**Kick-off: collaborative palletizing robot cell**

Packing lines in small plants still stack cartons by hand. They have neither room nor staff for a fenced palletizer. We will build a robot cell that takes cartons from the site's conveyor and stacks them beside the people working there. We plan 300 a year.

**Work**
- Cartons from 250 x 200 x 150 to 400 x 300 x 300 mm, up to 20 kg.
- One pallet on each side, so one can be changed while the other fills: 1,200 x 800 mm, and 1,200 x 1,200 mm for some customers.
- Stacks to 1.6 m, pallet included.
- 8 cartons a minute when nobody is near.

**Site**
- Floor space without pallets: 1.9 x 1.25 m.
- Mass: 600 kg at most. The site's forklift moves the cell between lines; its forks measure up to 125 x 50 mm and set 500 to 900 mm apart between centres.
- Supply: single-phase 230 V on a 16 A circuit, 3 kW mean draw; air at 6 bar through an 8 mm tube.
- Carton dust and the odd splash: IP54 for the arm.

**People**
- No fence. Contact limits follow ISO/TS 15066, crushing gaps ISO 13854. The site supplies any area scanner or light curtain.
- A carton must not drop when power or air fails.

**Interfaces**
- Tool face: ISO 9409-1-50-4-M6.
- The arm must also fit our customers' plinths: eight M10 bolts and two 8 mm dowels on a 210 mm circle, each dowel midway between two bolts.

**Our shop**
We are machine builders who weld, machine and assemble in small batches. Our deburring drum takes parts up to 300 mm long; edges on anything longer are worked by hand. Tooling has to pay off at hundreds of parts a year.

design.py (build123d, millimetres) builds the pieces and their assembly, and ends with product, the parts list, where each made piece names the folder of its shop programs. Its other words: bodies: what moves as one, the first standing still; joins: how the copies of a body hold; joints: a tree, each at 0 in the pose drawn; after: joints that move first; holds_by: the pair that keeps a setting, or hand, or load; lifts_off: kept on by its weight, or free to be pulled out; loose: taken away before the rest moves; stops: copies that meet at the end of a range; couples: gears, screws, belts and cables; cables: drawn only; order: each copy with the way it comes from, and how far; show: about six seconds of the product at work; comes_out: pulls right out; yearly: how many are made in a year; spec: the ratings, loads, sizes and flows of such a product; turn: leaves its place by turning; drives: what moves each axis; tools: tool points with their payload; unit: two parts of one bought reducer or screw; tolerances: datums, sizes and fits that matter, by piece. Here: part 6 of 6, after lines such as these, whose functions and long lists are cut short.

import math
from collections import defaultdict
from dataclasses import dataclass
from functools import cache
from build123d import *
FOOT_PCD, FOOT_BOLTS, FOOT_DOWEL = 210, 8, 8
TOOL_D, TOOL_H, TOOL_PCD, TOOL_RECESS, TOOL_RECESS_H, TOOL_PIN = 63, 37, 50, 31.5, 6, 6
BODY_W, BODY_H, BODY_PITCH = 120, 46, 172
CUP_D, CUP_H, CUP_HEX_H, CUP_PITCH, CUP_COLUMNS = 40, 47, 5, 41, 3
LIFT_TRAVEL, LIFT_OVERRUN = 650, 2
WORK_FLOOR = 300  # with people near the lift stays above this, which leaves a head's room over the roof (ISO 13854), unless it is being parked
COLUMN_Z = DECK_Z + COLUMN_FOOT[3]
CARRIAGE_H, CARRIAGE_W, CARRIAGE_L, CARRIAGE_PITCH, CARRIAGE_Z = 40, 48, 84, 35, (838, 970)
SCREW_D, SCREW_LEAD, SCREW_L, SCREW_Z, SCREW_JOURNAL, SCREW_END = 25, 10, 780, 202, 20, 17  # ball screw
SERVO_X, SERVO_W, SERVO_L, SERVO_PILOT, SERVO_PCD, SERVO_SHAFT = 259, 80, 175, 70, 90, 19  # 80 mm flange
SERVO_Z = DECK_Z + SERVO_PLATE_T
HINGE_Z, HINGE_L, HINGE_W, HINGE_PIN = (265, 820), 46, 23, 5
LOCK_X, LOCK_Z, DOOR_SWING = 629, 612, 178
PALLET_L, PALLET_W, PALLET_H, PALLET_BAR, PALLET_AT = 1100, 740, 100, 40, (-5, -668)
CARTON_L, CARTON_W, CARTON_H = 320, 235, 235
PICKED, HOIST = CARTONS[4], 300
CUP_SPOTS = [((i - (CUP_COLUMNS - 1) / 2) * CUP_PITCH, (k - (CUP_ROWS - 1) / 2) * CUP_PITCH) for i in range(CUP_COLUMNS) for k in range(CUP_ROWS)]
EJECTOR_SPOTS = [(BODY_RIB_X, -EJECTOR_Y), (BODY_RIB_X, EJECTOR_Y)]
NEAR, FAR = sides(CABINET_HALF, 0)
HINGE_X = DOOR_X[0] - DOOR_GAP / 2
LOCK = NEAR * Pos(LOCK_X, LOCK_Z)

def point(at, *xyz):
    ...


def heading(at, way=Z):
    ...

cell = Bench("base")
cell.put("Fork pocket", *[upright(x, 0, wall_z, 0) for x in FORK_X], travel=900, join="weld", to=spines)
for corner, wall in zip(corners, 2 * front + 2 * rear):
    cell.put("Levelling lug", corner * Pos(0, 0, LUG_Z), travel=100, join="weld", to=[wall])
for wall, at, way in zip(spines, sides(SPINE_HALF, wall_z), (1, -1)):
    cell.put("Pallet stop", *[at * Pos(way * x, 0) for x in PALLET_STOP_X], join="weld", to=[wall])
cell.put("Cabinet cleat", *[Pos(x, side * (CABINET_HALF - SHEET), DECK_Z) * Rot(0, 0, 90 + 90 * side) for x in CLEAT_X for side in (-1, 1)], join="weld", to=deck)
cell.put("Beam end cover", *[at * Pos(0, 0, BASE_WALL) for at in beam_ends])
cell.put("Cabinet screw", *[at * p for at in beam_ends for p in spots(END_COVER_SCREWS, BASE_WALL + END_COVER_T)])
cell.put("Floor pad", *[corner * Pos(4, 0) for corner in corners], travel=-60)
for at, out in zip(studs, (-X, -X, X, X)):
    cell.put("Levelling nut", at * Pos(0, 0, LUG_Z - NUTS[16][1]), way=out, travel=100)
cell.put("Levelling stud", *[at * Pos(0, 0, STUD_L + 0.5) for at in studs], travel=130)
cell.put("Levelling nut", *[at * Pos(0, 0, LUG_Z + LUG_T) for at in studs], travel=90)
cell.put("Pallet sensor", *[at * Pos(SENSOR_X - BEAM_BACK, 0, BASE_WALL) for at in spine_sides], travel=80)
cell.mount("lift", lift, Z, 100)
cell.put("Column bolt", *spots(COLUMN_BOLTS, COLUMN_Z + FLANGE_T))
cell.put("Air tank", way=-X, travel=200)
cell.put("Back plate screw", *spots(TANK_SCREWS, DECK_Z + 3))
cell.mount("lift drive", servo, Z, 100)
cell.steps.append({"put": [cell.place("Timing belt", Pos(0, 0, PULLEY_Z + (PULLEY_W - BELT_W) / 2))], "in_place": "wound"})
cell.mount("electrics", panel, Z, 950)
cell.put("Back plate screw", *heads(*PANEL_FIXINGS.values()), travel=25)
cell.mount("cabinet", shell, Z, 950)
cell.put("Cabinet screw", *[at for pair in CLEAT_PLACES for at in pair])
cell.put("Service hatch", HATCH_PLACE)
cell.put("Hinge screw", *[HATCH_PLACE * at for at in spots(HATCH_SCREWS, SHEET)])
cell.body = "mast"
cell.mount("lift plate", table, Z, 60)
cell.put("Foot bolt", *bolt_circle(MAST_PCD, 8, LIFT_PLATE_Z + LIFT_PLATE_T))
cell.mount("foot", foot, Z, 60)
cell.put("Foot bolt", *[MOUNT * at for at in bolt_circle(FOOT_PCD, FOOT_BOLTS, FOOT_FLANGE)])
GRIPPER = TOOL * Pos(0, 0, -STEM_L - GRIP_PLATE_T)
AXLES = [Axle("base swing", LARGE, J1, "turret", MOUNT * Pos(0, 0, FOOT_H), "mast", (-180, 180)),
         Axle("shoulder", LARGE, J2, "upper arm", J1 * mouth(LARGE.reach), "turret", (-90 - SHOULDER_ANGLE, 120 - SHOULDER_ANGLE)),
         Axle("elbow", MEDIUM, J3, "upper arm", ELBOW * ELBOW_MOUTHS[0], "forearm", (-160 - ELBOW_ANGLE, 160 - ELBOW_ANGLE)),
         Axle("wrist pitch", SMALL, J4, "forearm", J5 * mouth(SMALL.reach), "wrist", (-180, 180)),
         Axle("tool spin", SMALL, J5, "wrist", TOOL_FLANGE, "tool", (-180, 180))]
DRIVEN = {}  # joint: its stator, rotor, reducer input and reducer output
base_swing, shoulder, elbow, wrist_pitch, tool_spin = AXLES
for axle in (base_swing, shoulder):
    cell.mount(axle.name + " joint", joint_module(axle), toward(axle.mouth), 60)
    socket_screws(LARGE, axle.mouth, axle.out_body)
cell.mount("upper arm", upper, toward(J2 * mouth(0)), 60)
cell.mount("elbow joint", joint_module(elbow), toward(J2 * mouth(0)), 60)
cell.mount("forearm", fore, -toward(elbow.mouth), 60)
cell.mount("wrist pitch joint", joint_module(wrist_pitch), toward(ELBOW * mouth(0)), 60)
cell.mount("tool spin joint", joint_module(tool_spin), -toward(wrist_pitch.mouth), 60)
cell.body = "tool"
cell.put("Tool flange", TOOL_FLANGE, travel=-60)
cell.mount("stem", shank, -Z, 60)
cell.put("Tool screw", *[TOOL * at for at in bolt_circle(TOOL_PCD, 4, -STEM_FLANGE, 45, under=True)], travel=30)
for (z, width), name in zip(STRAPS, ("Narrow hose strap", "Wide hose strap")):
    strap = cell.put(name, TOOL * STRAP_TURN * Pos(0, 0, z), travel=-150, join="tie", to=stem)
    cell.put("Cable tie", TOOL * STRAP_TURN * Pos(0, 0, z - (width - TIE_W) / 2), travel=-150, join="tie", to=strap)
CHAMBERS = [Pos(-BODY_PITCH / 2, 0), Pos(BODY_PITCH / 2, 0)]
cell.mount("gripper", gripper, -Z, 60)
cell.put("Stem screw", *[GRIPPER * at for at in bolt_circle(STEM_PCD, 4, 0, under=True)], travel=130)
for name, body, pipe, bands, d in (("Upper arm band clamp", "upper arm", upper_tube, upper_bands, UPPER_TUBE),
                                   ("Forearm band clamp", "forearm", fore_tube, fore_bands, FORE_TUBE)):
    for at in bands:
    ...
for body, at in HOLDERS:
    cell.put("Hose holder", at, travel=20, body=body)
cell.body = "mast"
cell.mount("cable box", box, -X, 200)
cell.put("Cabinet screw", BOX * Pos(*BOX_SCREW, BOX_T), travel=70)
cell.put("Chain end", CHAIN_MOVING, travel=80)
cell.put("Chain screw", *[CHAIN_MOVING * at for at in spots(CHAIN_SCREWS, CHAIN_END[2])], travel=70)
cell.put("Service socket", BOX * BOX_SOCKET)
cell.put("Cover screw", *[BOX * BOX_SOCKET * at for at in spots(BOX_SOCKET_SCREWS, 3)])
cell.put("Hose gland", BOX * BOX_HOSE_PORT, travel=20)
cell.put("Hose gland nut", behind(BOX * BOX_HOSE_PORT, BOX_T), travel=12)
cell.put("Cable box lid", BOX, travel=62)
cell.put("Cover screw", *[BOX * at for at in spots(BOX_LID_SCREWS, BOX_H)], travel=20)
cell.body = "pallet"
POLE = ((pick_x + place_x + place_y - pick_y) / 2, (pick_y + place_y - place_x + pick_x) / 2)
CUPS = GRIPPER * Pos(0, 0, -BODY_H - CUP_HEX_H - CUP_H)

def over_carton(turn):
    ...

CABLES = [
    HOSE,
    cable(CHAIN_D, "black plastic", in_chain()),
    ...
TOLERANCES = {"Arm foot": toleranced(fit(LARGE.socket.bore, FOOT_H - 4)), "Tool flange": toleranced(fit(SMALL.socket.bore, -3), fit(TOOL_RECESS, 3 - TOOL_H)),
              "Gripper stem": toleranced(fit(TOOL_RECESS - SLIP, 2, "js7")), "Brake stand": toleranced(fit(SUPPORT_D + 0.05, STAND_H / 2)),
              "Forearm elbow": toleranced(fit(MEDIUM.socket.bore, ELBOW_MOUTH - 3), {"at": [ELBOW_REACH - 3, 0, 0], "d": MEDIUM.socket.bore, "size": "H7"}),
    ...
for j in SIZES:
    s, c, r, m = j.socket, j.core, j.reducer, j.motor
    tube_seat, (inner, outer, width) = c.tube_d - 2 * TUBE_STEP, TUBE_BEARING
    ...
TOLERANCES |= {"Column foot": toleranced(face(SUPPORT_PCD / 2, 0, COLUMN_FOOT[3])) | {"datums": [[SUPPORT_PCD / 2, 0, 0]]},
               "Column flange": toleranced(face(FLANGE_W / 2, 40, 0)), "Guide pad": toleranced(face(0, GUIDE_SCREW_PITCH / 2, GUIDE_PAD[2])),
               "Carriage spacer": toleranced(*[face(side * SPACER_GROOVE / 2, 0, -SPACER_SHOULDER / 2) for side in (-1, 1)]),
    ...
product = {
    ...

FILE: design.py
    "joints": [
        {"name": "lift", "type": "slide", "on": "base", "moves": "mast", "at": [0, 0, CARRIAGE_Z[0]], "axis": [0, 0, 1], "range": [-LIFT_OVERRUN, LIFT_TRAVEL + LIFT_OVERRUN]},
        {"name": "lift screw", "type": "hinge", "on": "base", "moves": "ball screw", "at": [0, 0, COLUMN_Z], "axis": [0, 0, 1]},
        {"name": "lift motor", "type": "hinge", "on": "base", "moves": "lift motor", "at": [SERVO_X, 0, SERVO_Z], "axis": [0, 0, 1]},
        # Within these ranges the controller keeps the gripper upright and clear of arm, cabinet and floor.
        *[{"name": a.name, "type": "hinge", "on": on_body, "moves": moves, "at": point(a.at, 0, 0, a.size.seat), "axis": heading(a.at), "range": list(a.span)}
          for a, on_body, moves in zip(AXLES, ("mast", "turret", "upper arm", "forearm", "wrist"), ("turret", "upper arm", "forearm", "wrist", "tool"))],
        *[{"name": a.rotor, "type": "hinge", "on": a.body, "moves": a.rotor, "at": point(a.at, 0, 0, a.size.bearing), "axis": heading(a.at)} for a in AXLES],
        {"name": "door", "type": "hinge", "on": "base", "moves": "door", "at": point(NEAR, HINGE_X, HINGE_Z[0], HINGE_PIN - 0.5), "axis": [0, 0, -1], "range": [0, DOOR_SWING],
         "after": {"door lock": 90, "pallet": PALLET_W}},
        {"name": "door lock", "type": "hinge", "on": "door", "moves": "door lock", "at": point(LOCK), "axis": [0, 1, 0], "range": [0, 90],
         "holds_by": ["Cam lock-1", "Cam lock plug-1"]},
        # A pallet truck brings and takes the pallet, which only stands on the floor
        {"name": "pallet", "type": "slide", "on": "base", "moves": "pallet", "at": [*PALLET_AT, 0], "axis": [0, -1, 0], "range": [0, PALLET_W],
         "comes_out": True, "lifts_off": True},
        {"name": "carton", "type": "turn-slide", "on": "pallet", "moves": "carton", "at": [*POLE, PALLET_H], "axis": [0, 0, 1],
         "range": {"slide": [0, HOIST], "turn": [-90, 0]}, "after": {"carton.slide": HOIST}, "loose": True}],
    "stops": [{"joint": "lift", "at": -LIFT_OVERRUN, "between": ["Stop buffer-1", "Column foot-1"]},
              {"joint": "lift", "at": LIFT_TRAVEL + LIFT_OVERRUN, "between": ["Stop buffer-3", "Stop screw-1"]},
              {"joint": "door", "at": 0, "between": ["Cabinet door-1", "Door buffer-1"]}, {"joint": "pallet", "at": 0, "between": ["Pallet-1", "Pallet stop-1"]}],
    "couples": [
        {"follows": "lift screw", "drive": "lift", "ratio": -360 / SCREW_LEAD, "between": ["Ball screw-1", "Ball nut-1"], "unit": True},
        {"follows": "lift motor", "drive": "lift screw", "between": ["Motor pulley-1", "Screw pulley-1"], "belt": "Timing belt-1"},
        *[{"follows": a.rotor, "drive": a.name, "ratio": a.size.reducer.ratio * (1 if a in (base_swing, shoulder) else -1), "between": list(DRIVEN[a.name][2:]), "unit": True}
          for a in AXLES]],
    # "rated" is the reducers' highest mean torque. The full load keeps the shoulder under it out to 1.45 m, which covers both pallets; beyond, up to 670 N m
    # at full stretch, it is under the repeated peak, and the controller only passes through, or waits on the brake.
    # Layers are laid with the lift at its work floor or higher; for the bottom one the shoulder leans past level, and for its far corners on a pallet
    # of 1200 x 1200 the lift sinks further while the field is clear.
    "drives": [{"joint": "lift", "by": ["Lift servo-1", "Lift servo shaft-1"], "rated": 2500, "peak": 7000, "speed": 200, "brake": True},
               *[{"joint": a.name, "by": list(DRIVEN[a.name][:2]), "rated": a.size.rated, "peak": a.size.peak, "speed": a.size.speed, "brake": True} for a in AXLES]],
    "tools": [{"on": "Suction cup-13", "at": point(CUPS), "payload_kg": 20}],  # with the gripper, 25 kg at the flange
    "cables": CABLES, "order": cell.steps,
    "show": [{"move": {"lift": WORK_FLOOR + HOIST, **over_carton(0)}, "seconds": 1.4}, {"move": {"lift": WORK_FLOOR}, "seconds": 0.7},
             {"move": {"lift": WORK_FLOOR + HOIST, "carton.slide": HOIST}, "seconds": 0.7},
             *[{"move": {"carton.turn": turn, **over_carton(turn)}, "seconds": 0.2, "steady": True} for turn in range(-15, -91, -15)],
             {"move": {"lift": WORK_FLOOR + CARTON_H, "carton.slide": CARTON_H}, "seconds": 0.5}, {"move": {"lift": WORK_FLOOR + HOIST}, "seconds": 0.5},
             {"move": {"lift": WORK_FLOOR, **{a.name: 0 for a in AXLES}}, "seconds": 1.2}],
    "tolerances": TOLERANCES,
    "spec": {"grams": 500000, "volts": 230, "watts": 3000, "mates": [["Tool flange-1", f"PCD {TOOL_PCD}"], ["Arm foot-1", f"PCD {FOOT_PCD}"]],
             "loads": [{"on": "Gripper plate-1", "newtons": 200, "way": [0, 0, -1]}],
             "flows": [{"of": "air", "in": point(GRIPPER * CHAMBERS[0], *CUP_SPOTS[0], -BODY_H - CUP_HEX_H),
                        "out": point(GRIPPER * CHAMBERS[0], *EJECTOR_SPOTS[0], 10), "bore": 3.5}]}}
